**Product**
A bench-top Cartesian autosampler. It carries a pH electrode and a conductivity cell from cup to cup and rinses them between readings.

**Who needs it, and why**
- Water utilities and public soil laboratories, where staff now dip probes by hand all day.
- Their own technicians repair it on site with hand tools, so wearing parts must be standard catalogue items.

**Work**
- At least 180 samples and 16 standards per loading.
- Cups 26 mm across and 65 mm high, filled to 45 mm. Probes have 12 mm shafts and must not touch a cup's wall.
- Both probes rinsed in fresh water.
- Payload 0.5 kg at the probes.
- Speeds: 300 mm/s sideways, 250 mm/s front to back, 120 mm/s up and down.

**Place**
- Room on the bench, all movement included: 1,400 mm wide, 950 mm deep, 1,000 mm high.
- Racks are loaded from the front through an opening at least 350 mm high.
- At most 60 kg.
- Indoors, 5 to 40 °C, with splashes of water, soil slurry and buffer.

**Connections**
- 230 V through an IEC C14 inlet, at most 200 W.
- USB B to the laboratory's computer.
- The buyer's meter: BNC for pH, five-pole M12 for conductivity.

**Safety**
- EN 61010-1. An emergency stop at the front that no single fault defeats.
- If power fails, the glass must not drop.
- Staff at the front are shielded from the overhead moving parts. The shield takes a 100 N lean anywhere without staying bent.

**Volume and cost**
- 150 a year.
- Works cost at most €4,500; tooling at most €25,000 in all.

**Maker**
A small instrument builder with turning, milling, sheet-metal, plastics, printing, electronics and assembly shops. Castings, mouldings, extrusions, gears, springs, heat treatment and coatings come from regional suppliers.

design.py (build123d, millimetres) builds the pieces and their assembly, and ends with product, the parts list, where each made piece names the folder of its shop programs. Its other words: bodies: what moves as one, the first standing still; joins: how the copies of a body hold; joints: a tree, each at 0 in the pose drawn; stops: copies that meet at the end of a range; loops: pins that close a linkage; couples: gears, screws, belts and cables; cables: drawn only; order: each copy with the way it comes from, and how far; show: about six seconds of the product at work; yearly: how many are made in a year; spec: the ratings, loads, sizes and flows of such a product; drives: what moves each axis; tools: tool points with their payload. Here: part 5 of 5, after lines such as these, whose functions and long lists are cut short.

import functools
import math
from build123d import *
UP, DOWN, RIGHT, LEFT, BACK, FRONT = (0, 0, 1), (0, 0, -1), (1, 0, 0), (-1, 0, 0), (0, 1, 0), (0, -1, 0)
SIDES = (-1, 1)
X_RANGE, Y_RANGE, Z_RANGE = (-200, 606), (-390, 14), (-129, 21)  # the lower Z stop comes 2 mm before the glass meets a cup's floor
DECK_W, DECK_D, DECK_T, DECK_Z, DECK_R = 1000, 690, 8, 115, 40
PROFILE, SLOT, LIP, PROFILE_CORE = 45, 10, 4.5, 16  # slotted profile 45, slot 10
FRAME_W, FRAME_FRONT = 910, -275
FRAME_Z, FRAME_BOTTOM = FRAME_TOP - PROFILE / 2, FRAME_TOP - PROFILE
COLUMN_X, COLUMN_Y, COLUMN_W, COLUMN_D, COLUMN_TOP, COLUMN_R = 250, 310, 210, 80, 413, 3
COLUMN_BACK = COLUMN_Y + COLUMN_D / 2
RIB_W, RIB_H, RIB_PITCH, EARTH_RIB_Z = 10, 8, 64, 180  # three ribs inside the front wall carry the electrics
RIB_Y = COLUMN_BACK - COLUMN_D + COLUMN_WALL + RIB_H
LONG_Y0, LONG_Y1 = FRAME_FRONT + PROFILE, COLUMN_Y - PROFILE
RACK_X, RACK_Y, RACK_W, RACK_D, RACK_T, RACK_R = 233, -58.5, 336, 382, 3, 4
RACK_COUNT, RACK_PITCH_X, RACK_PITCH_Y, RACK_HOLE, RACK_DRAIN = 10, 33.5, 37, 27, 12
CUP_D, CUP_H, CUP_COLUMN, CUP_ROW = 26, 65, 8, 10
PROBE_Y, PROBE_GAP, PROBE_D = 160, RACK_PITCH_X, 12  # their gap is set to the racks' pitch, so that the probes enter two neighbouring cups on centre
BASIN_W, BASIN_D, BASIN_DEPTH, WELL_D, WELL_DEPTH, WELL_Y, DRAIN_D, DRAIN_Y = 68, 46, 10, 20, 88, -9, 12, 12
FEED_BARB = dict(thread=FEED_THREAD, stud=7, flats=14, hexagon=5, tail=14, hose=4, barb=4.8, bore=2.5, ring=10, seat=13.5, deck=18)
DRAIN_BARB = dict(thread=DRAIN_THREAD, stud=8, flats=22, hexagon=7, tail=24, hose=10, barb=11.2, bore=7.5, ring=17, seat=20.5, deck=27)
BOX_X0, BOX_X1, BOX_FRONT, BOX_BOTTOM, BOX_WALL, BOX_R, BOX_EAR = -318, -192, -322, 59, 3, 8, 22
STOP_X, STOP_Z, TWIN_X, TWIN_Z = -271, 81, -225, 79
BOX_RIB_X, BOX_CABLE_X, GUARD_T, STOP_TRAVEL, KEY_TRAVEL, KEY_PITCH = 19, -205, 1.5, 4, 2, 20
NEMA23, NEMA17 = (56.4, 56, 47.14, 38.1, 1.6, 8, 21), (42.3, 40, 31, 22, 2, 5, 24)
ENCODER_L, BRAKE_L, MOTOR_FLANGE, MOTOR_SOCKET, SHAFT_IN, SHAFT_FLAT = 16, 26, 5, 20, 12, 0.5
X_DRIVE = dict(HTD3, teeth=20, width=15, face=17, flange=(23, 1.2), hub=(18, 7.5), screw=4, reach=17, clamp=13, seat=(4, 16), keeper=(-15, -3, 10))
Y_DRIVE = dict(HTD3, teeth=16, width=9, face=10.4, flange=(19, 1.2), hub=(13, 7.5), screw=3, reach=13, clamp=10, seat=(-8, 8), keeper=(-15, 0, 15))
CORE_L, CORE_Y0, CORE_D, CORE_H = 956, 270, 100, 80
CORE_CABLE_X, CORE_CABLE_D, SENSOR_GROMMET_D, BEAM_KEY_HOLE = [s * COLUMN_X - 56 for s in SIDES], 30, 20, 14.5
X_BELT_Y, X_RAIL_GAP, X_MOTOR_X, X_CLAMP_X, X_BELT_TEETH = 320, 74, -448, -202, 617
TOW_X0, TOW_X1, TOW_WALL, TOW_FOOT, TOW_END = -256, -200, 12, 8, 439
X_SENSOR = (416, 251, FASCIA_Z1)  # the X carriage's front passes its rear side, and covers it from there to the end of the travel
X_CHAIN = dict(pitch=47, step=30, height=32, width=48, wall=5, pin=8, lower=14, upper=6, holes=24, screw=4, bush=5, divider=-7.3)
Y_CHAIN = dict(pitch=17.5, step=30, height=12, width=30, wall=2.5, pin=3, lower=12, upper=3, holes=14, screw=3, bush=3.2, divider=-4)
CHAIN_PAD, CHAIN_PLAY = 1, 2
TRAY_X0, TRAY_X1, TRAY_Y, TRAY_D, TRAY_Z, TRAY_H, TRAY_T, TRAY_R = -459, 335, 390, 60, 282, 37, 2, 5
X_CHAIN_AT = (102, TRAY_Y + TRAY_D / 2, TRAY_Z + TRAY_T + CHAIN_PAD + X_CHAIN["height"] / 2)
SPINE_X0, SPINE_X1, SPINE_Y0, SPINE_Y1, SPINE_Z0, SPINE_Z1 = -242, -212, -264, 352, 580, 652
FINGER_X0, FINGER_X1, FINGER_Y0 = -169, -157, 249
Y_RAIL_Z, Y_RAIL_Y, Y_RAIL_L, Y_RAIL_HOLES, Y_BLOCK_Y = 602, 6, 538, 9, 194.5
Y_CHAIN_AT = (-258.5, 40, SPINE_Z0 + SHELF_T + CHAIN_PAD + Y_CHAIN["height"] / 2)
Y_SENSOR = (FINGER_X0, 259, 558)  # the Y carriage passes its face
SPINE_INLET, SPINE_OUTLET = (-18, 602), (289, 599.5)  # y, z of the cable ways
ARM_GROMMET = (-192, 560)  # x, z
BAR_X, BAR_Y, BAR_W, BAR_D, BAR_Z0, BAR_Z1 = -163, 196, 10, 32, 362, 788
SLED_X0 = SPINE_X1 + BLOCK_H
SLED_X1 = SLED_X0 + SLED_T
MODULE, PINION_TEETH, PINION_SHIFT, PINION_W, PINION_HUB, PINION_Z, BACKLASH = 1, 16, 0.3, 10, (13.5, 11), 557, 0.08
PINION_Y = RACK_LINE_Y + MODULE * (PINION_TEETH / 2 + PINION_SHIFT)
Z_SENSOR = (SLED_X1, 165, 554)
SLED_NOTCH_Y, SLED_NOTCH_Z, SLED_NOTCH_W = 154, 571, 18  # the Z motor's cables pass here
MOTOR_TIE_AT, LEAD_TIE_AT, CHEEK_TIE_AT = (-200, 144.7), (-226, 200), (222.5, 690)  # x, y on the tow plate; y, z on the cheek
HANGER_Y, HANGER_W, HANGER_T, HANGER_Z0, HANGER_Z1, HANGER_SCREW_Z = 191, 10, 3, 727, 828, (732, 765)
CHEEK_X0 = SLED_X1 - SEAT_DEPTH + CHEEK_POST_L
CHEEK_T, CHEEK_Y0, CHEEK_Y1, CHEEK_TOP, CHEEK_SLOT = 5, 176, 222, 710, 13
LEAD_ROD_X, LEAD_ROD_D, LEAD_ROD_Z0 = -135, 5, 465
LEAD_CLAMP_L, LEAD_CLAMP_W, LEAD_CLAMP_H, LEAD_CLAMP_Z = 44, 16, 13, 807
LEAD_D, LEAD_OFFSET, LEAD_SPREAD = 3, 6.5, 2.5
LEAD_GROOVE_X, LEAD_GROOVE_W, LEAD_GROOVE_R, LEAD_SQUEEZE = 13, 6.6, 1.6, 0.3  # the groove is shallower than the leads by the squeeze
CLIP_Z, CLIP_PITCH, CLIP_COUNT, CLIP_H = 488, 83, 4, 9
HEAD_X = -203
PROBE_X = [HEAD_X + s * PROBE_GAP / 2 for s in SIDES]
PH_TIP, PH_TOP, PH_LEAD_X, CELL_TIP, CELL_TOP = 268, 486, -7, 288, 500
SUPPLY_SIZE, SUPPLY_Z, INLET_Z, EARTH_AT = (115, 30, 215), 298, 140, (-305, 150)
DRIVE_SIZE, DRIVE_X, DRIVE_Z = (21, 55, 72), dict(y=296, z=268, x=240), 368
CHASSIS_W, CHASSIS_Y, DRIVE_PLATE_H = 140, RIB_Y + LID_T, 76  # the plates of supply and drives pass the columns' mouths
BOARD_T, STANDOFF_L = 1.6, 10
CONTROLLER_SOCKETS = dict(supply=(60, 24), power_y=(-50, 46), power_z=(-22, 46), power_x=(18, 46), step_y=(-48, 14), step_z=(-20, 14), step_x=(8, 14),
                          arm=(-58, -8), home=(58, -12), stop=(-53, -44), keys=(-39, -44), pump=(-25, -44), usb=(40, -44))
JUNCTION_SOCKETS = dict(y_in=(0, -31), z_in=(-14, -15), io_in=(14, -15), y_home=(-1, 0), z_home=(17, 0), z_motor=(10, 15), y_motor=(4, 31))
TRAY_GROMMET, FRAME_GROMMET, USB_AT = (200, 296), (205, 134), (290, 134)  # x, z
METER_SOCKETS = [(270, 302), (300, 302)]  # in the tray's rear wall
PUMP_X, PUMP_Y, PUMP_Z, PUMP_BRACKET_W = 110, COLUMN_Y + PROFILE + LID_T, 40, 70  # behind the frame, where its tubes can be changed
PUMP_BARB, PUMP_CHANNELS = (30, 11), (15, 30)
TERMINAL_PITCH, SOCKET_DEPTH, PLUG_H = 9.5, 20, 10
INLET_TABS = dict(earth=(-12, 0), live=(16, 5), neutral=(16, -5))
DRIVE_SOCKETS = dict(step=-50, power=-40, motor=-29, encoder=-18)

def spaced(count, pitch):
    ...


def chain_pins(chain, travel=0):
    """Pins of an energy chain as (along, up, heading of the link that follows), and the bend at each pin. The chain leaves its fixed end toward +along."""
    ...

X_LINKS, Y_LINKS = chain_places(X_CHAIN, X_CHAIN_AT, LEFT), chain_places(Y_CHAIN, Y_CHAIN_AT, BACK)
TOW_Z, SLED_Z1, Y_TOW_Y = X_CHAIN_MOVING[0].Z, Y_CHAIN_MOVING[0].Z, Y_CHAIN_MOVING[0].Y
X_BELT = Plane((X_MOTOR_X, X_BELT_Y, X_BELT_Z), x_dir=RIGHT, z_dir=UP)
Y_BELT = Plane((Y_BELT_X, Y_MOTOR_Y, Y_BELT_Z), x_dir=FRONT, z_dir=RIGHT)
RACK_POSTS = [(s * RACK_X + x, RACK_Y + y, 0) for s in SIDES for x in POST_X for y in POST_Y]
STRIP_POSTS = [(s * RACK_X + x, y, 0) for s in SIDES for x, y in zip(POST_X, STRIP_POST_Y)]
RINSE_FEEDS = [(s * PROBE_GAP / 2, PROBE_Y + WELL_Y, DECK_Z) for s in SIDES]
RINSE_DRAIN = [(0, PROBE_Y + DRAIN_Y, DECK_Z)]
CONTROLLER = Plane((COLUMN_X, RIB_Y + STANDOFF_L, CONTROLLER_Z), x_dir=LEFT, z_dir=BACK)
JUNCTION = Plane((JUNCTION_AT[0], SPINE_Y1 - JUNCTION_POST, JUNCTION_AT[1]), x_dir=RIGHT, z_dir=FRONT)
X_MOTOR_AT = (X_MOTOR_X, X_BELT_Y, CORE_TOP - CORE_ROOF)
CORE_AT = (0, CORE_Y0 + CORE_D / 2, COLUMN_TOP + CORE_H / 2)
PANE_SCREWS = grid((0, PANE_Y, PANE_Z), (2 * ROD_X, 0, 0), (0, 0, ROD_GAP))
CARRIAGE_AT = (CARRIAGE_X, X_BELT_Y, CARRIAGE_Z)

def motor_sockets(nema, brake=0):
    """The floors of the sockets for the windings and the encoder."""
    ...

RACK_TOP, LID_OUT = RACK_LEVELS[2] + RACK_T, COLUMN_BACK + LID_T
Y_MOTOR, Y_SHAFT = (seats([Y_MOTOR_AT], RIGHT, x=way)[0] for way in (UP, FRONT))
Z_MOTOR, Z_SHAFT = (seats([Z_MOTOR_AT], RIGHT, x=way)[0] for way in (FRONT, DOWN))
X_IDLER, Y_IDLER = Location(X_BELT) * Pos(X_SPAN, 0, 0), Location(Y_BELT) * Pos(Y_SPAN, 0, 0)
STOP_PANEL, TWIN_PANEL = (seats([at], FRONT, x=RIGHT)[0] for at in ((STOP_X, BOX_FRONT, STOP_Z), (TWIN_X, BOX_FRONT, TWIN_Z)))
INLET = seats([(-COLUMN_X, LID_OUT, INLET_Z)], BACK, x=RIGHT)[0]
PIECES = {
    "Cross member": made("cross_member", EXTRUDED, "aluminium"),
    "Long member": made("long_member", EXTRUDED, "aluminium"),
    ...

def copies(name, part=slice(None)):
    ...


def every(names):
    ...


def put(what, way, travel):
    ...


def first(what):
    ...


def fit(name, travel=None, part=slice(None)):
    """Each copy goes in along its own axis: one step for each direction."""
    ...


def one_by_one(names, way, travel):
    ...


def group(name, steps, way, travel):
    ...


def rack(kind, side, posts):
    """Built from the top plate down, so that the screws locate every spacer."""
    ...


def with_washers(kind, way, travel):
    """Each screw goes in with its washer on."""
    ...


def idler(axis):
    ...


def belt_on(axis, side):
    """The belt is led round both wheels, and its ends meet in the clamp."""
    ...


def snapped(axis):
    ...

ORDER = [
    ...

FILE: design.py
    # arm and Y axis
    *group("riser", [*first("Riser"), *put(copies("Dowel", slice(2)), DOWN, 12), *put(copies("Dowel", slice(2, None)), UP, 12),
                     *put("Y home sensor", LEFT, 10), *fit("Y sensor screw"), *put(["Y buffer-2"], FRONT, 10)], UP, 20),
    *put("Spine", UP, 20), *fit("Arm screw", 150), *put("Y rail", RIGHT, 20), *fit("Y rail screw"),
    *put("Y motor, Y motor shaft", LEFT, 70), *fit("Y motor screw"), *put("Y pulley", RIGHT, 25), *fit("Y pulley screw with thread lock"), *idler("Y"),
    *put(["Y block-2"], FRONT, 530), *put(["Y block-1"], FRONT, 470),
    *put("Nose bulkhead", FRONT, 10), *fit("Nose screw"), *fit("Y tension screw with thread lock"), *put(["Y buffer-1"], BACK, 10),
    *group("tail", [*first("Tail bulkhead"), *put("Arm grommet", BACK, 12), *put("Junction spacer", FRONT, 10), *put("Junction board", FRONT, 10), *fit("Junction screw")], BACK, 30), *fit("Tail screw"),
    # Y carriage and Z axis
    {"group": "Y carriage", "steps": [*first("Y carriage"), *put("Z block", RIGHT, 10), *fit("Z block screw"), *put("Y belt clamp", LEFT, 10), *fit("Y clamp screw"),
                                      *put("Z home sensor", RIGHT, 10), *fit("Z sensor screw")]},
    {"put": ["@Y carriage"], "path": [[0, -12, 0], [60, 0, 0]]}, *fit("Y block screw"), *belt_on("Y", UP),
    *put("Z motor, Z motor shaft", LEFT, 120), *fit("Z motor screw"), *fit("Cheek post", 12),
    {"group": "Z bar", "steps": [*first("Z bar"), *put("Z rail", LEFT, 10), *fit("Z rail screw")]}, {"put": ["@Z bar"], "path": [[0, 0, 150], [40, 0, 0]]},
    *put("Pinion", RIGHT, 30), *fit("Pinion screw with thread lock"), *fit("Stop screw"), *put("Z flag", RIGHT, 20), *fit("Flag screw"),
    *put("Cheek", RIGHT, 10), *fit("Cheek screw"),
    *put(["Y chain end-1"], UP, 20), *fit("Shelf chain screw"), *snapped("Y"), *put("Y tow plate", UP, 10), *fit("Tow plate screw"), *fit("Plate chain screw"),
    *[{"put": [tie], "in_place": "tied"} for tie in every("Motor cable tie, Lead tie, Cheek tie")],
    # hood
    *group("hood skirt", [*first("Hood skirt"), *fit("Return nut", 10)], UP, 270), *fit("Hood screw"),
    *group("hood floor", [*first("Hood floor"), *fit("Floor nut", 10)], DOWN, 30), *fit("Floor screw"), *fit("Flange screw"),
    # probes and their leads
    *put("Hanger", UP, 20), *fit("Hanger screw"),
    *group("lead rod", [*first("Lead rod"), *put("Lead clamp", UP, 25), *fit("Lead clamp screw"),
                        *[step for k in reversed(range(CLIP_COUNT)) for step in put([f"Lead clip-{k + 1}"], DOWN, 30 + k * CLIP_PITCH)]], RIGHT, 20),
    *fit("Lead rod screw"), *put("Lead stay", DOWN, 15), *fit("Stay screw"),
    *group("probe head", [*first("Probe plate"), *put("Electrode holder, Cell holder", FRONT, 10), *fit("Holder screw"),
                          *put("Electrode head, Electrode stem, Electrode bulb", UP, 125), *put("Conductivity cell", UP, 110), *fit("Probe screw")], FRONT, 20),
    *fit("Probe plate screw"), *put("Lead keeper", BACK, 10), *fit("Lead keeper screw"),
    {"group": "hood top", "steps": [*first("Hood top"), *put("Hood plug", UP, 12)]}, {"put": ["@hood top"], "path": [[0, 0, 12], [-150, 0, 0]]}, *fit("Top screw"), *fit("Return screw"),
    # guard rods, tray and X chain
    *put("Guard rod", FRONT, 45), *fit("Rod pin", 25),
    *group("cable panel", [*first("Cable panel"), *put("Tray grommet", BACK, 10)], BACK, 10), *fit("Panel screw", part=slice(2)), *fit("Tray post", 12),
    *group("tray", [*first("Chain tray"), *put("Electrode socket, Cell socket", BACK, 25), *put("Electrode socket nut, Cell socket nut", FRONT, 22)], BACK, 10), *fit("Tray screw", 14),
    *put(["X chain end-1"], UP, 45), *fit("Tray chain screw"), *snapped("X"), *fit("Tow chain screw"),
    # electrics: all are fixed to the columns and wired through their open backs; the lids carry nothing, and come off with the tray and the chain in place
    *group("inlet", [*first("Inlet panel"), *put("Mains inlet", BACK, 40), *fit("Inlet screw"), *fit("Inlet nut", 10), *fit("Earth stud"),
                     *one_by_one(["Earth lock washer-1", "Earth terminal-1", "Earth nut-1", "Earth terminal-2", "Earth terminal-3", "Earth lock washer-2", "Earth nut-2"], FRONT, 15)], BACK, 40),
    *group("sockets", [*first("Socket panel"), *put("Frame grommet", BACK, 10), *put("USB socket", BACK, 25), *put("USB socket nut", FRONT, 25)], BACK, 30), *fit("Panel screw", part=slice(2, None)),
    *one_by_one(["Earth lock washer-3", "Earth terminal-4"], BACK, 15), *fit("Column earth screw"),
    {"group": "supply", "steps": [*first("Supply plate"), *put("Power supply", BACK, 10), *fit("Supply screw")]}, {"put": ["@supply"], "path": [[0, 74, 0], [-340, 0, 0]]},
    *group("drives", [*first("Drive plate"), *put("Motor drive", BACK, 10), *fit("Drive screw")], BACK, 100), *fit("Chassis screw"),
    *fit("Standoff", 12), *put("Controller board", BACK, 70), *fit("Controller screw"),
    {"put": ["Supply lid-1"], "path": [[0, 24, 0], [-340, 0, 0]]}, *put("Controller lid", BACK, 20), {"put": ["Drive lid-1"], "path": [[0, 24, 0], [0, 0, 50], [0, 80, 0]]}, *fit("Lid screw"),
    # pane and racks; the grommets keep the screws in the pane while it is offered up
    *group("pane", [*first("Guard pane"), *put("Pane rail", FRONT, 10), *with_washers("Pane rail", BACK, 28), *fit("Pane grommet", 12), *with_washers("Pane", FRONT, 25), *fit("Pane washer", 15, slice(len(PANE_SCREWS), None))], FRONT, 15),
    *rack("Standards", 0, STRIP_POSTS), *rack("Standards", 1, STRIP_POSTS), *fit("Standards deck screw"),
    *rack("Rack", 0, RACK_POSTS), *rack("Rack", 1, RACK_POSTS), *put("Sample cup", UP, 45),
]

CHAINS = dict(X=(X_CHAIN, X_LINKS, "frame", "arm", BACK, 1), Y=(Y_CHAIN, Y_LINKS, "arm", "carriage", RIGHT, -1))  # links, fixed to, towed by, pins' axis, sign of the travel


def link_body(axis, k):
    """The body of a chain's link k; the ends are -1 and the last."""
    links, fixed, towed = CHAINS[axis][1:4]
    return fixed if k < 0 else towed if k == len(links) - 2 else f"{axis} link {k + 1}"


def hinged_links(axis):
    return range(len(CHAINS[axis][1]) - 2)


def chain_hinges(axis):
    chain, links, _, _, way, _ = CHAINS[axis]
    bends = chain_pins(chain)[1]
    back = [CHAIN_PLAY if k else CHAIN_PLAY / 2 for k in hinged_links(axis)]  # the first link comes down on its tray
    return [{"name": f"{axis} pin {k + 1}", "type": "hinge", "on": link_body(axis, k - 1), "moves": link_body(axis, k), "at": list(links[k + 1].position), "axis": list(way),
             "range": [-bends[k] - back[k], chain["step"] - bends[k] + CHAIN_PLAY], "limp": True} for k in hinged_links(axis)]


def chain_pose(axis, travel):
    """The bend of each pin but the first and the last, which find their own."""
    chain, sign = CHAINS[axis][0], CHAINS[axis][5]
    now, drawn = chain_pins(chain, sign * travel)[1], chain_pins(chain)[1]
    return {f"{axis} pin {k + 1}": round(now[k] - drawn[k], 3) for k in hinged_links(axis)[1:-1]}


def glide(start, end, seconds):
    """X and Y move together; a step ends wherever a chain has rolled on by one link."""
    shares = {1}
    for a, b, chain in zip(start, end, (X_CHAIN, Y_CHAIN)):
        roll = 2 * chain["pitch"]
        shares |= {(k * roll - a) / (b - a) for k in range(math.floor(min(a, b) / roll) + 1, math.ceil(max(a, b) / roll))}
    steps, done = [], 0
    for share in sorted(shares):
        x, y = (round(a + (b - a) * share, 3) for a, b in zip(start, end))
        steps.append({"move": {"x": x, "y": y, **chain_pose("X", x), **chain_pose("Y", y)}, "seconds": round((share - done) * seconds, 3), "steady": True})
        done = share
    return steps


def dip(depth):
    return [{"move": {"z": -depth}, "seconds": 0.55}, {"move": {"z": -30}, "seconds": 0.45}]


def over_rack(side, column, row):
    """Where the electrode stands over this hole, and the cell over the next."""
    x = side * RACK_X + spaced(RACK_COUNT, RACK_PITCH_X)[column - 1]
    return x - PROBE_X[0], RACK_Y + spaced(RACK_COUNT, RACK_PITCH_Y)[row - 1] - PROBE_Y


HOME, SAMPLE, RINSE, NEXT_SAMPLE = (0, 0), over_rack(-1, CUP_COLUMN, CUP_ROW), (-HEAD_X, WELL_Y), over_rack(1, 5, 3)
SHOW = [*glide(HOME, SAMPLE, 0.4), *dip(120), *glide(SAMPLE, RINSE, 0.5), *dip(125), *glide(RINSE, NEXT_SAMPLE, 1.2), *dip(120),
        *glide(NEXT_SAMPLE, HOME, 1.4), {"move": {"z": 0}, "seconds": 0.3}]

BODIES = {
    "frame": [],
    "arm": every("X block, X belt clamp, X belt keeper, X keeper screw, X carriage, X block screw, X clamp screw, Tow arm, Tow arm screw, "
                 "Tow chain screw, Dowel, Riser, Spine, Arm screw, Nose bulkhead, Nose screw, Tail bulkhead, Tail screw, Junction spacer, Junction board, "
                 "Junction screw, Arm grommet, Hood skirt, Hood top, Hood plug, Hood screw, Top screw, Return nut, Return screw, "
                 "Hood floor, Floor nut, Floor screw, Flange screw, Y home sensor, Y sensor screw, "
                 "Y buffer, Y rail, Y rail screw, Y motor, Y motor screw, Y belt, Y fork, Y idler sleeve, Y idler pin, Y tension screw with thread lock, Shelf chain screw")
    + ["X chain end-2", "Y chain end-1"],
    "carriage": every("Y block, Y belt clamp, Y belt keeper, Y keeper screw, Y carriage, Y block screw, Y clamp screw, Y tow plate, Tow plate screw, Plate chain screw, "
                      "Z motor, Z motor screw, Z home sensor, Z sensor screw, Z block, Z block screw, Cheek post, Cheek, Cheek screw, Motor cable tie, Lead tie, Cheek tie") + ["Y chain end-2"],
    "probe bar": every("Z bar, Z rail, Z rail screw, Z flag, Flag screw, Stop screw, Hanger, Hanger screw, Lead stay, Stay screw, Lead rod, Lead rod screw, Lead clamp, Lead clamp screw, Lead clip, "
                       "Lead keeper, Lead keeper screw, "
                       "Probe plate, Probe plate screw, Electrode holder, Cell holder, Holder screw, Probe screw, Electrode head, Electrode stem, Electrode bulb, Conductivity cell"),
    "X rotor": every("X motor shaft, X pulley, X pulley screw with thread lock"),
    "Y rotor": every("Y motor shaft, Y pulley, Y pulley screw with thread lock"),
    "Z rotor": every("Z motor shaft, Pinion, Pinion screw with thread lock"),
    "X idler": ["X idler-1"], "Y idler": ["Y idler-1"],
    "mushroom": ["Stop mushroom-1"], "green key": ["Green key-1"], "red key": ["Red key-1"],
    **{link_body(axis, k): [f"{axis} chain link-{k + 1}"] for axis in CHAINS for k in hinged_links(axis)},
}


def joint(name, kind, on, moves, at, axis, span=None):
    return {"name": name, "type": kind, "on": on, "moves": moves, "at": list(Vector(at)), "axis": list(axis), **({"range": list(span)} if span else {})}


def run(body, *points):
    """Points of a cable on one body, each as x, y, z and the way that it runs."""
    return [[body, [round(v, 2) for v in p[:3]], [round(v, 3) for v in Vector(p[3]).normalized()]] for p in points]


def hairpin(start, end, way):
    """A cable that leaves start along way, and comes back to end in a half circle."""
    start, end, way = Vector(start), Vector(end), Vector(way)
    out = (end - start).dot(way)
    a, b = start + way * max(out, 0), end + way * max(-out, 0)
    apex = (a + b) / 2 + way * (b - a).length / 2
    return [(*start, way), *[(*a, way)] * (out > 1), (*apex, b - a), *[(*b, -way)] * (out < -1), (*end, -way)]


def through_chain(axis, across, up):
    return [run(link_body(axis, k - 1), (*(at * Pos(CHAINS[axis][0]["pitch"] / 2, across, up)).position, Plane(at).x_dir))[0] for k, at in enumerate(CHAINS[axis][1])]


def cable(d, finish, *parts):
    return {"d": d, "finish": finish, "through": [point for part in parts for point in part]}


def controller(name):
    return CONTROLLER.from_local_coords((*CONTROLLER_SOCKETS[name], BOARD_T + PLUG_H))


def junction(name):
    return JUNCTION.from_local_coords((*JUNCTION_SOCKETS[name], BOARD_T + PLUG_H))


def drive_socket(axis, name):
    return Vector(DRIVE_X[axis] + 2, CHASSIS_Y - DRIVE_SOCKETS[name], DRIVE_Z - DRIVE_SIZE[2] / 2 + 4)


def terminal(k):
    return Vector(-COLUMN_X + spaced(9, TERMINAL_PITCH)[k], CHASSIS_Y + 14, SUPPLY_Z - SUPPLY_SIZE[2] / 2 + 1)


def inlet_tab(name):
    return (INLET * Pos(*INLET_TABS[name], -32)).position


def elbow(corner, way_in, way_out, r):
    """A quarter circle in place of a corner."""
    return [(*(Vector(corner) - Vector(way_in) * r), way_in), (*(Vector(corner) + Vector(way_out) * r), way_out)]


def to_drive(axis, name):
    start, end = controller(f"{name}_{axis}"), drive_socket(axis, name)
    return run("frame", *elbow((start.X, end.Y, start.Z), BACK, UP, end.Y - start.Y), (*end, UP))


def from_drive(axis, name, z, leave):
    """Down to a height, to the left, and back to a place in the tray's grommet."""
    start, x = drive_socket(axis, name), TRAY_GROMMET[0] + leave[0]
    return run("frame", (*start, DOWN), *elbow((start.X, start.Y, z), DOWN, LEFT, 18), (x + 30, start.Y, z, LEFT), (x, start.Y + 32, TRAY_GROMMET[1] + leave[1], BACK))


def from_beam(name, z, turn):
    """Along the beam, down through its right hole, and up into the X drive; turn is x at the hole."""
    end = drive_socket("x", name)
    return run("frame", *elbow((turn, end.Y, z), RIGHT, DOWN, 22), *hairpin((turn, end.Y, end.Z - 3), end, DOWN))


def to_tray(leave, across, up=0):
    x, z, y = TRAY_GROMMET[0] + leave[0], TRAY_GROMMET[1] + leave[1], X_CHAIN_AT[1] - across
    return run("frame", (x, COLUMN_BACK, z, BACK), *elbow((x, y, X_CHAIN_AT[2] + up), BACK, LEFT, 22))


def to_arm(across, enter, up=0):
    """Through the X chain into the arm; enter is a place in the arm's grommet."""
    x, z, y, out = ARM_GROMMET[0] + enter[0], ARM_GROMMET[1] + enter[1], X_CHAIN_AT[1] - across, X_LINKS[-1].position.Z - up
    return through_chain("X", across, up) + run("arm", (TOW_X1, y, out, RIGHT), (TOW_X1 + 26, y, out + 26, UP), (x, SPINE_Y1 + 16, z, FRONT), (x, SPINE_Y1 - 4, z, FRONT))


def to_junction(enter, name):
    return run("arm", *hairpin((ARM_GROMMET[0] + enter[0], SPINE_Y1 - 4, ARM_GROMMET[1] + enter[1]), junction(name), FRONT)[1:])


def to_carriage(outlet, inside, across):
    """Into the spine, along it, out of its left side and through the Y chain; outlet is a place in the hole, inside is x and z in the spine."""
    y, z, (x1, z1) = SPINE_OUTLET[0] + outlet[0], SPINE_OUTLET[1] + outlet[1], inside
    turn, mouth = SPINE_X1 - x1, (Y_CHAIN_AT[0] - across, 0, Y_CHAIN_AT[2])
    return (run("arm", (SPINE_X1 + 4, y, z, LEFT), (SPINE_X1, y, z, LEFT), (x1, y - turn, z, FRONT), (x1, 200, z1, FRONT), *hairpin((x1, 0, z1), mouth, FRONT))
            + through_chain("Y", across, 0))


def to_notch(d, across, y):
    """Under the tow plate, through its tie, down the carriage's right side and back through the notch."""
    x, z, r = Y_CHAIN_AT[0] - across, SLED_Z1 - d / 2, 17
    return run("carriage", (x, y + r, Y_LINKS[-1].position.Z + 1, FRONT), (x + r, y, z, RIGHT), (SLED_X1, y, z, RIGHT), (SLED_X1 + r, y, z - r, DOWN),
               (SLED_X1 + r, y, SLED_NOTCH_Z + r, DOWN), (SLED_X1, y, SLED_NOTCH_Z, LEFT), (SLED_X0 - 2, y, SLED_NOTCH_Z, LEFT))


def from_grommet(mouth, name, y):
    """Inside the column: up to the right at this y, and forward into a socket of the controller."""
    end = controller(name)
    return run("frame", (mouth[0] + 20, y, mouth[2] + 4, (3, 0, 1)), (end.X - 20, y, end.Z - 6, (3, 0, 1)), (end.X, end.Y + 4, end.Z, FRONT), (*end, FRONT))


def under_deck(u, v, name, y):
    """From the frame's rear hole up to the controller."""
    start = (-BOX_CABLE_X + u, COLUMN_Y + PROFILE + 2, FRAME_Z + v)
    mouth = (FRAME_GROMMET[0] + u, COLUMN_BACK - 4, FRAME_GROMMET[1] - v)
    return run("frame", (start[0], LONG_Y1 - 2, start[2], BACK), *hairpin(start, mouth, BACK)) + from_grommet(mouth, name, y)


def from_switches(u, v):
    return run("frame", (BOX_CABLE_X + u, FRAME_FRONT - 1, FRAME_Z + v, BACK), (BOX_CABLE_X + u, LONG_Y0 + 10, FRAME_Z + v, BACK), (2 * u, 0, FRAME_Z + v, (1, 1, 0)))


def probe_lead(k, *to_probe):
    """From the meter's socket, unbroken, to a probe."""
    s, (x, z), across = SIDES[k], METER_SOCKETS[k], -6.6 - 3.7 * k
    in_tray, enter = -12.5 + 2 * s, (7 - 2 * k, 3 + 4 * k)
    x0, x1, under = Y_CHAIN_AT[0] - across, LEAD_TIE_AT[0] - 1.8 * s, SLED_Z1 - LEAD_D / 2
    tied, rod = (CHEEK_X0 + CHEEK_T / 2, CHEEK_Y1 + 3.3 + 1.6 * s), (LEAD_ROD_X + LEAD_OFFSET, HANGER_Y + s * LEAD_SPREAD)
    gripped = (LEAD_ROD_X + LEAD_GROOVE_X + s * LEAD_GROOVE_R, HANGER_Y + (LEAD_CLAMP_W - LEAD_D + LEAD_SQUEEZE) / 2)
    socket, y = TRAY_Y + TRAY_D - SOCKET_DEPTH, X_CHAIN_AT[1] - in_tray
    return cable(LEAD_D, "#e4e4e2 plastic",
                 run("frame", (x, socket, z, FRONT), (x - 12, socket - 13 - 4 * k, z, LEFT), (250, socket - 13 - 4 * k, z, LEFT), (190, y, X_CHAIN_AT[2], LEFT)),
                 to_arm(in_tray, enter), run("arm", (-180 - 4 * k, 306, 582, (0, -1, 1))), to_carriage((-3 + 4 * k, -3), (-223 - 4 * k, 605 + 2 * k), across),
                 run("carriage", *hairpin((x0, 168, under - 4), (x1, 168, under), FRONT), (x1, tied[1] - 12, under, BACK), (x1 + 12, tied[1], under, RIGHT),
                     (tied[0] - 10, tied[1], under, RIGHT), (*tied, under + 10, UP), (*tied, CHEEK_TIE_AT[1] + 2, UP)),
                 run("probe bar", *hairpin((*tied, HANGER_Z1 + 2), (*gripped, HANGER_Z1 + 2), UP), (*gripped, LEAD_CLAMP_Z - 2, DOWN), (*rod, LEAD_CLAMP_Z - 35 - 5 * s, DOWN), *to_probe))


LEAD_BLACK, HOSE, MOTOR_CABLE, ENCODER_CABLE = "black rubber", "#e8e8e0 plastic", 5.5, 4.5
X_SOCKETS, Y_SOCKETS, Z_SOCKETS = ([(at * Pos(p)).position for p in motor_sockets(*motor)] for at, motor in ((Pos(X_MOTOR_AT), [NEMA23]), (Y_MOTOR, [NEMA17]), (Z_MOTOR, [NEMA17, BRAKE_L])))
PUMP_INLETS, PUMP_OUTLETS = ([(PUMP_X - PUMP_BARB[0], PUMP_Y + z, PUMP_Z + s * PUMP_BARB[1]) for z in PUMP_CHANNELS] for s in (1, -1))
FEED_TIP, DRAIN_TIP = (DECK_Z - sizes["hexagon"] - sizes["tail"] for sizes in (FEED_BARB, DRAIN_BARB))
PUMP_MOUTH, HOSE_END_Y = (FRAME_GROMMET[0], COLUMN_BACK - 4, FRAME_GROMMET[1] + 4), 410
CABLES = [
    # mains and 24 V
    cable(2.4, "brown plastic", run("frame", (*inlet_tab("live"), FRONT), (-244, 297, 154, (-1, 0, 2)), (*terminal(2), UP))),
    cable(2.4, "blue plastic", run("frame", (*inlet_tab("neutral"), FRONT), (-250, 305, 154, (-2, 0, 1)), (terminal(1).X, terminal(1).Y, 184, UP), (*terminal(1), UP))),
    cable(2.4, "green plastic", run("frame", (*inlet_tab("earth"), FRONT), (-280, 306, 130, LEFT), (-302, 330, 115, BACK), (EARTH_AT[0], 346.8, EARTH_AT[1] - 20, UP))),
    cable(2.4, "green plastic", run("frame", (EARTH_AT[0], 342.8, EARTH_AT[1] + 20, UP), (-303, 332, 180, (1, -3, 0)), (-290, 308, 181, (1, -3, 0)), (*terminal(0), UP))),
    cable(2.4, "green plastic", run("frame", (EARTH_AT[0] + 14.1, 342, EARTH_AT[1] + 14.1, (1, 0, 1)), (-284, 329, 171, FRONT), (-298, 300, 173, (0, -4, 1)),
                                    (-COLUMN_X - 20, RIB_Y + 3.2, EARTH_RIB_Z, RIGHT))),
    cable(6, "red plastic", run("frame", *hairpin(terminal(6), terminal(6) + Vector(0, 39, 0), DOWN), (CORE_CABLE_X[0], 319, 400, UP), *elbow((CORE_CABLE_X[0], 319, 447), UP, RIGHT, 22),
                                *elbow((controller("supply").X, 319, 447), RIGHT, DOWN, 22), *elbow(controller("supply") + Vector(0, 20, 0), DOWN, FRONT, 20))),
    *[cable(4, finish, to_drive(axis, name)) for axis in DRIVE_X for name, finish in (("power", "red plastic"), ("step", "grey plastic"))],
    cable(4, LEAD_BLACK, run("frame", (USB_AT[0], LID_OUT - SOCKET_DEPTH, USB_AT[1], FRONT), (USB_AT[0] - 14, 318, USB_AT[1], LEFT),
                             *elbow((controller("usb").X, 318, USB_AT[1]), LEFT, UP, 18), (*controller("usb"), FRONT))),
    # X motor and sensor
    cable(6, LEAD_BLACK, run("frame", (*X_SOCKETS[0], RIGHT)), from_beam("motor", X_SOCKETS[0].Z, CORE_CABLE_X[1] + 8)),
    cable(ENCODER_CABLE, "grey plastic", run("frame", (*X_SOCKETS[1], RIGHT), (X_SOCKETS[1].X + 20, X_BELT_Y, X_SOCKETS[1].Z, RIGHT), (-335, 303, 445, RIGHT)), from_beam("encoder", 445, CORE_CABLE_X[1] + 3)),
    cable(3, LEAD_BLACK, run("frame", (*X_SENSOR, DOWN), (*X_SENSOR[:2], CORE_AT[2] + 18, DOWN), (X_SENSOR[0], CORE_Y0 - 4, CORE_AT[2], BACK), (X_SENSOR[0], CORE_Y0 + 12, CORE_AT[2], BACK),
                             (388, 319, CORE_AT[2], LEFT), *elbow((CORE_CABLE_X[1] + 6, 319, CORE_AT[2]), LEFT, DOWN, 22), (CORE_CABLE_X[1] + 6, 319, 405, DOWN), (191, 328, 365, (-1, 0, -3)),
                             (181, 320, 320, DOWN), (181, 320, 222, DOWN), (*controller("home"), FRONT))),

    # through the X chain
    cable(MOTOR_CABLE, LEAD_BLACK, from_drive("y", "motor", 286, (-7, -1)), to_tray((-7, -1), 15.3), to_arm(15.3, (-3, -7)), to_junction((-3, -7), "y_in")),
    cable(MOTOR_CABLE, LEAD_BLACK, from_drive("z", "motor", 295, (7, -1)), to_tray((7, -1), 2.3), to_arm(2.3, (-7.5, -1)), to_junction((-7.5, -1), "z_in")),
    cable(6, "grey plastic", run("frame", *elbow(controller("arm") + Vector(0, 20, 0), BACK, LEFT, 20), (235, 326, controller("arm").Z, LEFT), (TRAY_GROMMET[0], 330, 240, UP),
                                 (TRAY_GROMMET[0], 330, TRAY_GROMMET[1] - 27.5, UP)), to_tray((0, -7.5), 8.9), to_arm(8.9, (4, -6.5)), to_junction((4, -6.5), "io_in")),
    cable(ENCODER_CABLE, "grey plastic", from_drive("y", "encoder", 297, (-5, 7)), to_tray((-5, 7), -3.8, 10), to_arm(-3.8, (-5.5, 6), 3),
          run("arm", (-186, 302, 606, UP), (-186, 302, 648, UP), (-202, 304, 664, LEFT), (-240, 313, 664, (-3, 1, 0)), (*Y_SOCKETS[1], DOWN))),
    cable(ENCODER_CABLE, "grey plastic", from_drive("z", "encoder", 303, (5, 7)), to_tray((5, 7), -3.8, 5), to_arm(-3.8, (0.5, 2), -3),
          run("arm", (-178, 312, 584, (0, -1, 1))), to_carriage((1, 5.5), (-229, 616), 9.5), to_notch(ENCODER_CABLE, 9.5, 139.8),
          run("carriage", (Z_SOCKETS[1].X + 20, 139.8, SLED_NOTCH_Z, LEFT), (Z_SOCKETS[1].X, 160, 567, BACK), (*Z_SOCKETS[1], BACK))),
    # in the arm
    cable(5, LEAD_BLACK, run("arm", (*junction("y_motor"), FRONT), (-191, 312, 660, LEFT), (-220, 322, 665, (-5, 1, 0)), (*Y_SOCKETS[0], DOWN))),
    cable(3, LEAD_BLACK, run("arm", (*junction("y_home"), FRONT), (-172, 312, 600, DOWN), (-160, 302, 566, (1, -1, -1)), (FINGER_X1 + 9, 281, Y_SENSOR[2], FRONT),
                             (FINGER_X1 + 9, Y_SENSOR[1] + 10, Y_SENSOR[2], FRONT), (FINGER_X1 - 1, *Y_SENSOR[1:], LEFT), (*Y_SENSOR, LEFT))),
    cable(MOTOR_CABLE, LEAD_BLACK, run("arm", (*junction("z_motor"), FRONT), (-168, 304, 622, (0, -1, -1))), to_carriage((5.5, 1), (-231, 611), 3.7), to_notch(MOTOR_CABLE, 3.7, 145.3),
          run("carriage", (Z_SOCKETS[0].X, 164, 568, BACK), (*Z_SOCKETS[0], BACK))),
    cable(3, LEAD_BLACK, run("arm", (*junction("z_home"), FRONT), (-162, 303, 610, (0, -2, -1))), to_carriage((-4, 1.5), (-223, 611), -1.3), to_notch(3, -1.3, 150.2)[:-1],
          run("carriage", *hairpin((SLED_X0 - 2, 150.2, SLED_NOTCH_Z), Z_SENSOR, LEFT))),
    probe_lead(0, *hairpin((LEAD_ROD_X + LEAD_OFFSET, HANGER_Y - LEAD_SPREAD, LEAD_ROD_Z0 - 3), (-144, 164, LEAD_ROD_Z0 - 3), DOWN), (-163, 148, 502, LEFT), (-212, 151, 502, (-6, 1, 0)),
               (PROBE_X[0] + PH_LEAD_X, PROBE_Y, PH_TOP, DOWN)),
    probe_lead(1, *hairpin((LEAD_ROD_X + LEAD_OFFSET, HANGER_Y + LEAD_SPREAD, LEAD_ROD_Z0 - 3), (-152, 172, LEAD_ROD_Z0 - 3), DOWN), (-152, 172, CELL_TOP, UP),
               (-161.5, 168.9, CELL_TOP + 10, (-3, -1, 0)), (PROBE_X[1] + 9.5, PROBE_Y + 3.1, CELL_TOP + 10, (-3, -1, 0)), (PROBE_X[1], PROBE_Y, CELL_TOP, DOWN)),
    # under the deck
    cable(3.6, LEAD_BLACK, run("frame", (STOP_X + 10, -296, FRAME_Z + 1.5, RIGHT), (-221, -291, FRAME_Z + 1, RIGHT)), from_switches(-1.9, 0), under_deck(-1.9, 0, "stop", 326)),
    cable(3, LEAD_BLACK, run("frame", (TWIN_X + 7, -298, TWIN_Z + 2, RIGHT)), from_switches(1.9, 0), under_deck(1.9, 0, "keys", 330)),
    cable(3, LEAD_BLACK, run("frame", (PUMP_X + 13.7, PUMP_Y - 40, PUMP_Z, RIGHT), (FRAME_GROMMET[0] - 30, PUMP_Y - 40, PUMP_Z, RIGHT),
                             *hairpin((FRAME_GROMMET[0], PUMP_Y, PUMP_Z), PUMP_MOUTH, BACK)), from_grommet(PUMP_MOUTH, "pump", 328)),
    # rinse water
    cable(6, HOSE, run("frame", (*PUMP_OUTLETS[0], LEFT), (58, 350, PUMP_OUTLETS[0][2], FRONT), (30, 205, 45, (-1, -4, 1)), (*RINSE_FEEDS[1][:2], FEED_TIP, UP))),
    cable(6, HOSE, run("frame", (*PUMP_OUTLETS[1], LEFT), (43, 350, 27, FRONT), (0, 270, 22, (-1, -2, 0)), (-18, 205, 40, (0, -2, 1)), (*RINSE_FEEDS[0][:2], FEED_TIP, UP))),
    *[cable(6, HOSE, run("frame", (*at, LEFT), (at[0] + at[1] - HOSE_END_Y, HOSE_END_Y, at[2], BACK))) for at in PUMP_INLETS],
    cable(14, HOSE, run("frame", (*RINSE_DRAIN[0][:2], DRAIN_TIP, DOWN), (0, RINSE_DRAIN[0][1] + 45, DRAIN_TIP - 45, BACK), (0, COLUMN_Y + PROFILE, DRAIN_TIP - 45, BACK))),
]


product = {
    "name": "Cartesian autosampler for pH and conductivity",
    "yearly": 150,
    "pieces": PIECES,
    "bodies": BODIES,
    "joins": [
        *[[dowel, column, "press"] for dowel, column in zip(copies("Beam dowel"), copies("Column"))], *[[pin, "Deck-1", "press"] for pin in copies("Key pin")],
        *[[nut, "Hood skirt-1", "press"] for nut in copies("Return nut")], ["Hood plug-1", "Hood top-1", "snap"],
        *[[grommet, "Guard pane-1", "snap"] for grommet in copies("Pane grommet")],
        ["Motor cable tie-1", "Y tow plate-1", "tie"], ["Lead tie-1", "Y tow plate-1", "tie"], ["Cheek tie-1", "Cheek-1", "tie"],
        *[[f"{axis} idler pin-1", f"{axis} fork-1", "press"] for axis in "XY"],
        *[[dowel, "Riser-1", "press"] for dowel in copies("Dowel")],
        *[[nut, "Hood floor-1", "press"] for nut in copies("Floor nut")],
        *[[pin, held, "press"] for k, pin in enumerate(copies("Rod pin")) for held in (f"Guard rod-{k + 1}", f"Rod block-{k // 2 + 1}")],
        ["Tray grommet-1", "Cable panel-1", "snap"], ["Frame grommet-1", "Socket panel-1", "snap"], ["Arm grommet-1", "Tail bulkhead-1", "snap"],
        ["Beam grommet-1", "Beam core-1", "snap"], *[[bush, member, "snap"] for bush, member in zip(copies("Cable bush"), copies("Cross member"))],
        *[[clip, "Lead rod-1", "clamp"] for clip in copies("Lead clip")],
        *[[f"Rack floor-{k // 2 + 1}", rail, "rests"] for k, rail in enumerate(copies("Rack rail"))],
        *[[foot, "Deck-1", "rests"] for foot in copies("Rack foot")],
        *[[f"Sample cup-{k}", f"Rack floor-{k}", "rests"] for k in (1, 2)],
    ],
    "joints": [
        joint("x", "slide", "frame", "arm", CARRIAGE_AT, RIGHT, X_RANGE),
        joint("y", "slide", "arm", "carriage", (SLED_X0, BAR_Y, Y_RAIL_Z), BACK, Y_RANGE),
        joint("z", "slide", "carriage", "probe bar", (BAR_X, BAR_Y, PINION_Z), UP, Z_RANGE),
        joint("x motor", "hinge", "frame", "X rotor", X_BELT.origin, UP),
        joint("y motor", "hinge", "arm", "Y rotor", Y_BELT.origin, RIGHT),
        joint("z motor", "hinge", "carriage", "Z rotor", (BAR_X, PINION_Y, PINION_Z), RIGHT),
        joint("x idler", "hinge", "frame", "X idler", X_IDLER.position, UP),
        joint("y idler", "hinge", "arm", "Y idler", Y_IDLER.position, RIGHT),
        joint("emergency stop", "slide", "frame", "mushroom", STOP_PANEL.position, BACK, (0, STOP_TRAVEL)),  # it also latches, and is turned to let go
        joint("start", "slide", "frame", "green key", (TWIN_X, BOX_FRONT, TWIN_Z + KEY_PITCH / 2), BACK, (0, KEY_TRAVEL)),
        joint("halt", "slide", "frame", "red key", (TWIN_X, BOX_FRONT, TWIN_Z - KEY_PITCH / 2), BACK, (0, KEY_TRAVEL)),
        *chain_hinges("X"), *chain_hinges("Y"),
    ],
    "stops": [
        {"joint": "x", "at": X_RANGE[0], "between": ["Tow arm-1", "X buffer-1"]}, {"joint": "x", "at": X_RANGE[1], "between": ["Tow arm-1", "X buffer-2"]},
        {"joint": "y", "at": Y_RANGE[0], "between": ["Y carriage-1", "Y buffer-1"]}, {"joint": "y", "at": Y_RANGE[1], "between": ["Y carriage-1", "Y buffer-2"]},
        {"joint": "z", "at": Z_RANGE[0], "between": ["Hanger-1", "Cheek-1"]}, {"joint": "z", "at": Z_RANGE[1], "between": ["Stop screw-1", "Cheek-1"]},
    ],
    "loops": [{"between": [link_body(axis, len(links) - 3), towed], "at": list(links[-1].position), "axis": list(way)} for axis, (_, links, _, towed, way, _) in CHAINS.items()],
    "couples": [
        {"follows": "x motor", "drive": "x", "ratio": 360 / (X_DRIVE["teeth"] * X_DRIVE["pitch"]), "between": ["X pulley-1", "X belt clamp-1"], "belt": "X belt-1"},
        {"follows": "y motor", "drive": "y", "ratio": -360 / (Y_DRIVE["teeth"] * Y_DRIVE["pitch"]), "between": ["Y pulley-1", "Y belt clamp-1"], "belt": "Y belt-1"},
        {"follows": "z motor", "drive": "z", "ratio": -360 / (math.pi * MODULE * PINION_TEETH), "between": ["Pinion-1", "Z bar-1"]},
        {"follows": "x idler", "drive": "x motor", "between": ["X idler-1", "X pulley-1"], "belt": "X belt-1"},
        {"follows": "y idler", "drive": "y motor", "between": ["Y idler-1", "Y pulley-1"], "belt": "Y belt-1"},
    ],
    "drives": [
        # the peaks take 56 and 73 % of the X and Y motors' holding torque; each drive's current is set to its peak
        {"joint": "x", "by": ["X motor-1", "X motor shaft-1"], "rated": 40, "peak": 70, "speed": 300},
        {"joint": "y", "by": ["Y motor-1", "Y motor shaft-1"], "rated": 22, "peak": 40, "speed": 250},
        {"joint": "z", "by": ["Z motor-1", "Z motor shaft-1"], "rated": 26, "peak": 50, "speed": 120, "brake": True},
    ],
    "tools": [{"on": "Probe plate-1", "at": [sum(PROBE_X) / 2, PROBE_Y, PH_TIP], "payload_kg": 0.5}],
    # Mains, 230 V 1 A: fused and switched inlet, three wires with fully insulated receptacles to the supply. The earth goes first under a nut of its own, and on to the supply's case
    # and its column, whose lug lies on a serrated washer in a masked spot; the serrated washers of the M8 screws bond frame, beam and right column.
    # Inlet panel, supply, controller and drives are fixed to the columns before they are wired, and no lid carries a part or a lead.
    # 24 V 8.8 A: supply to the controller, through the beam. The controller makes 5 V, up to 1 A, for its logic, which stays on.
    # Switched 24 V, 6.5 A at the peak, behind an 8 A fuse, feeds the three drives and the pump: through the force-guided relay K1, and then through K2 or, to charge the drives, K3 and a resistor.
    # One NC contact of the mushroom and the red key, in series, open K1; the mushroom's other contact opens K2 and K3. The green key lies behind the red one and sets K1, if K2 and K3 are open.
    # The controller waits until the green key has come up again, closes K3, checks the rails, and changes over to K2.
    # X motor: X drive, 2.8 A, inside the beam. X sensor: home input, inside the beam.
    # Y motor: Y drive, 1.7 A, X chain, junction board. Y sensor: arm input, the same way.
    # Z motor: Z drive, 1.7 A, X chain, junction board, Y chain. Its brake, 0.3 A: K1's coil circuit, a contact of K2 and a switch on the controller, by the arm cable.
    # Each encoder has a screened cable of its own, with differential pairs, unbroken to its drive. The motor cables are screened too; all cables in the chains are TPE, for bends of 5 d.
    # Z sensor: arm input, by the Y chain. Every sensor sees metal from its home to the end of the travel, so a broken lead never reads as home. The axes are homed in the order Z, Y, X.
    # Pump, 0.25 A: a switch on the controller. The leads of mushroom and keys are threaded from the rear, and end in the buttons' screw terminals.
    # The probes' leads run unbroken from their plug heads through both chains, behind the dividers, to the meter's sockets in the tray.
    # The last five are no cables but the rinse hoses: two from the pump to the wells, two from the bottle, and the drain
    "cables": CABLES,
    "order": ORDER,
    "show": SHOW,
    "spec": {"grams": 46000, "volts": 230, "watts": 200,
             "flows": [{"of": "water", "bar": 0, "in": [x, y, FEED_TIP + 2], "out": [*RINSE_DRAIN[0][:2], DRAIN_TIP + 2], "bore": 2} for x, y, _ in RINSE_FEEDS]},
}
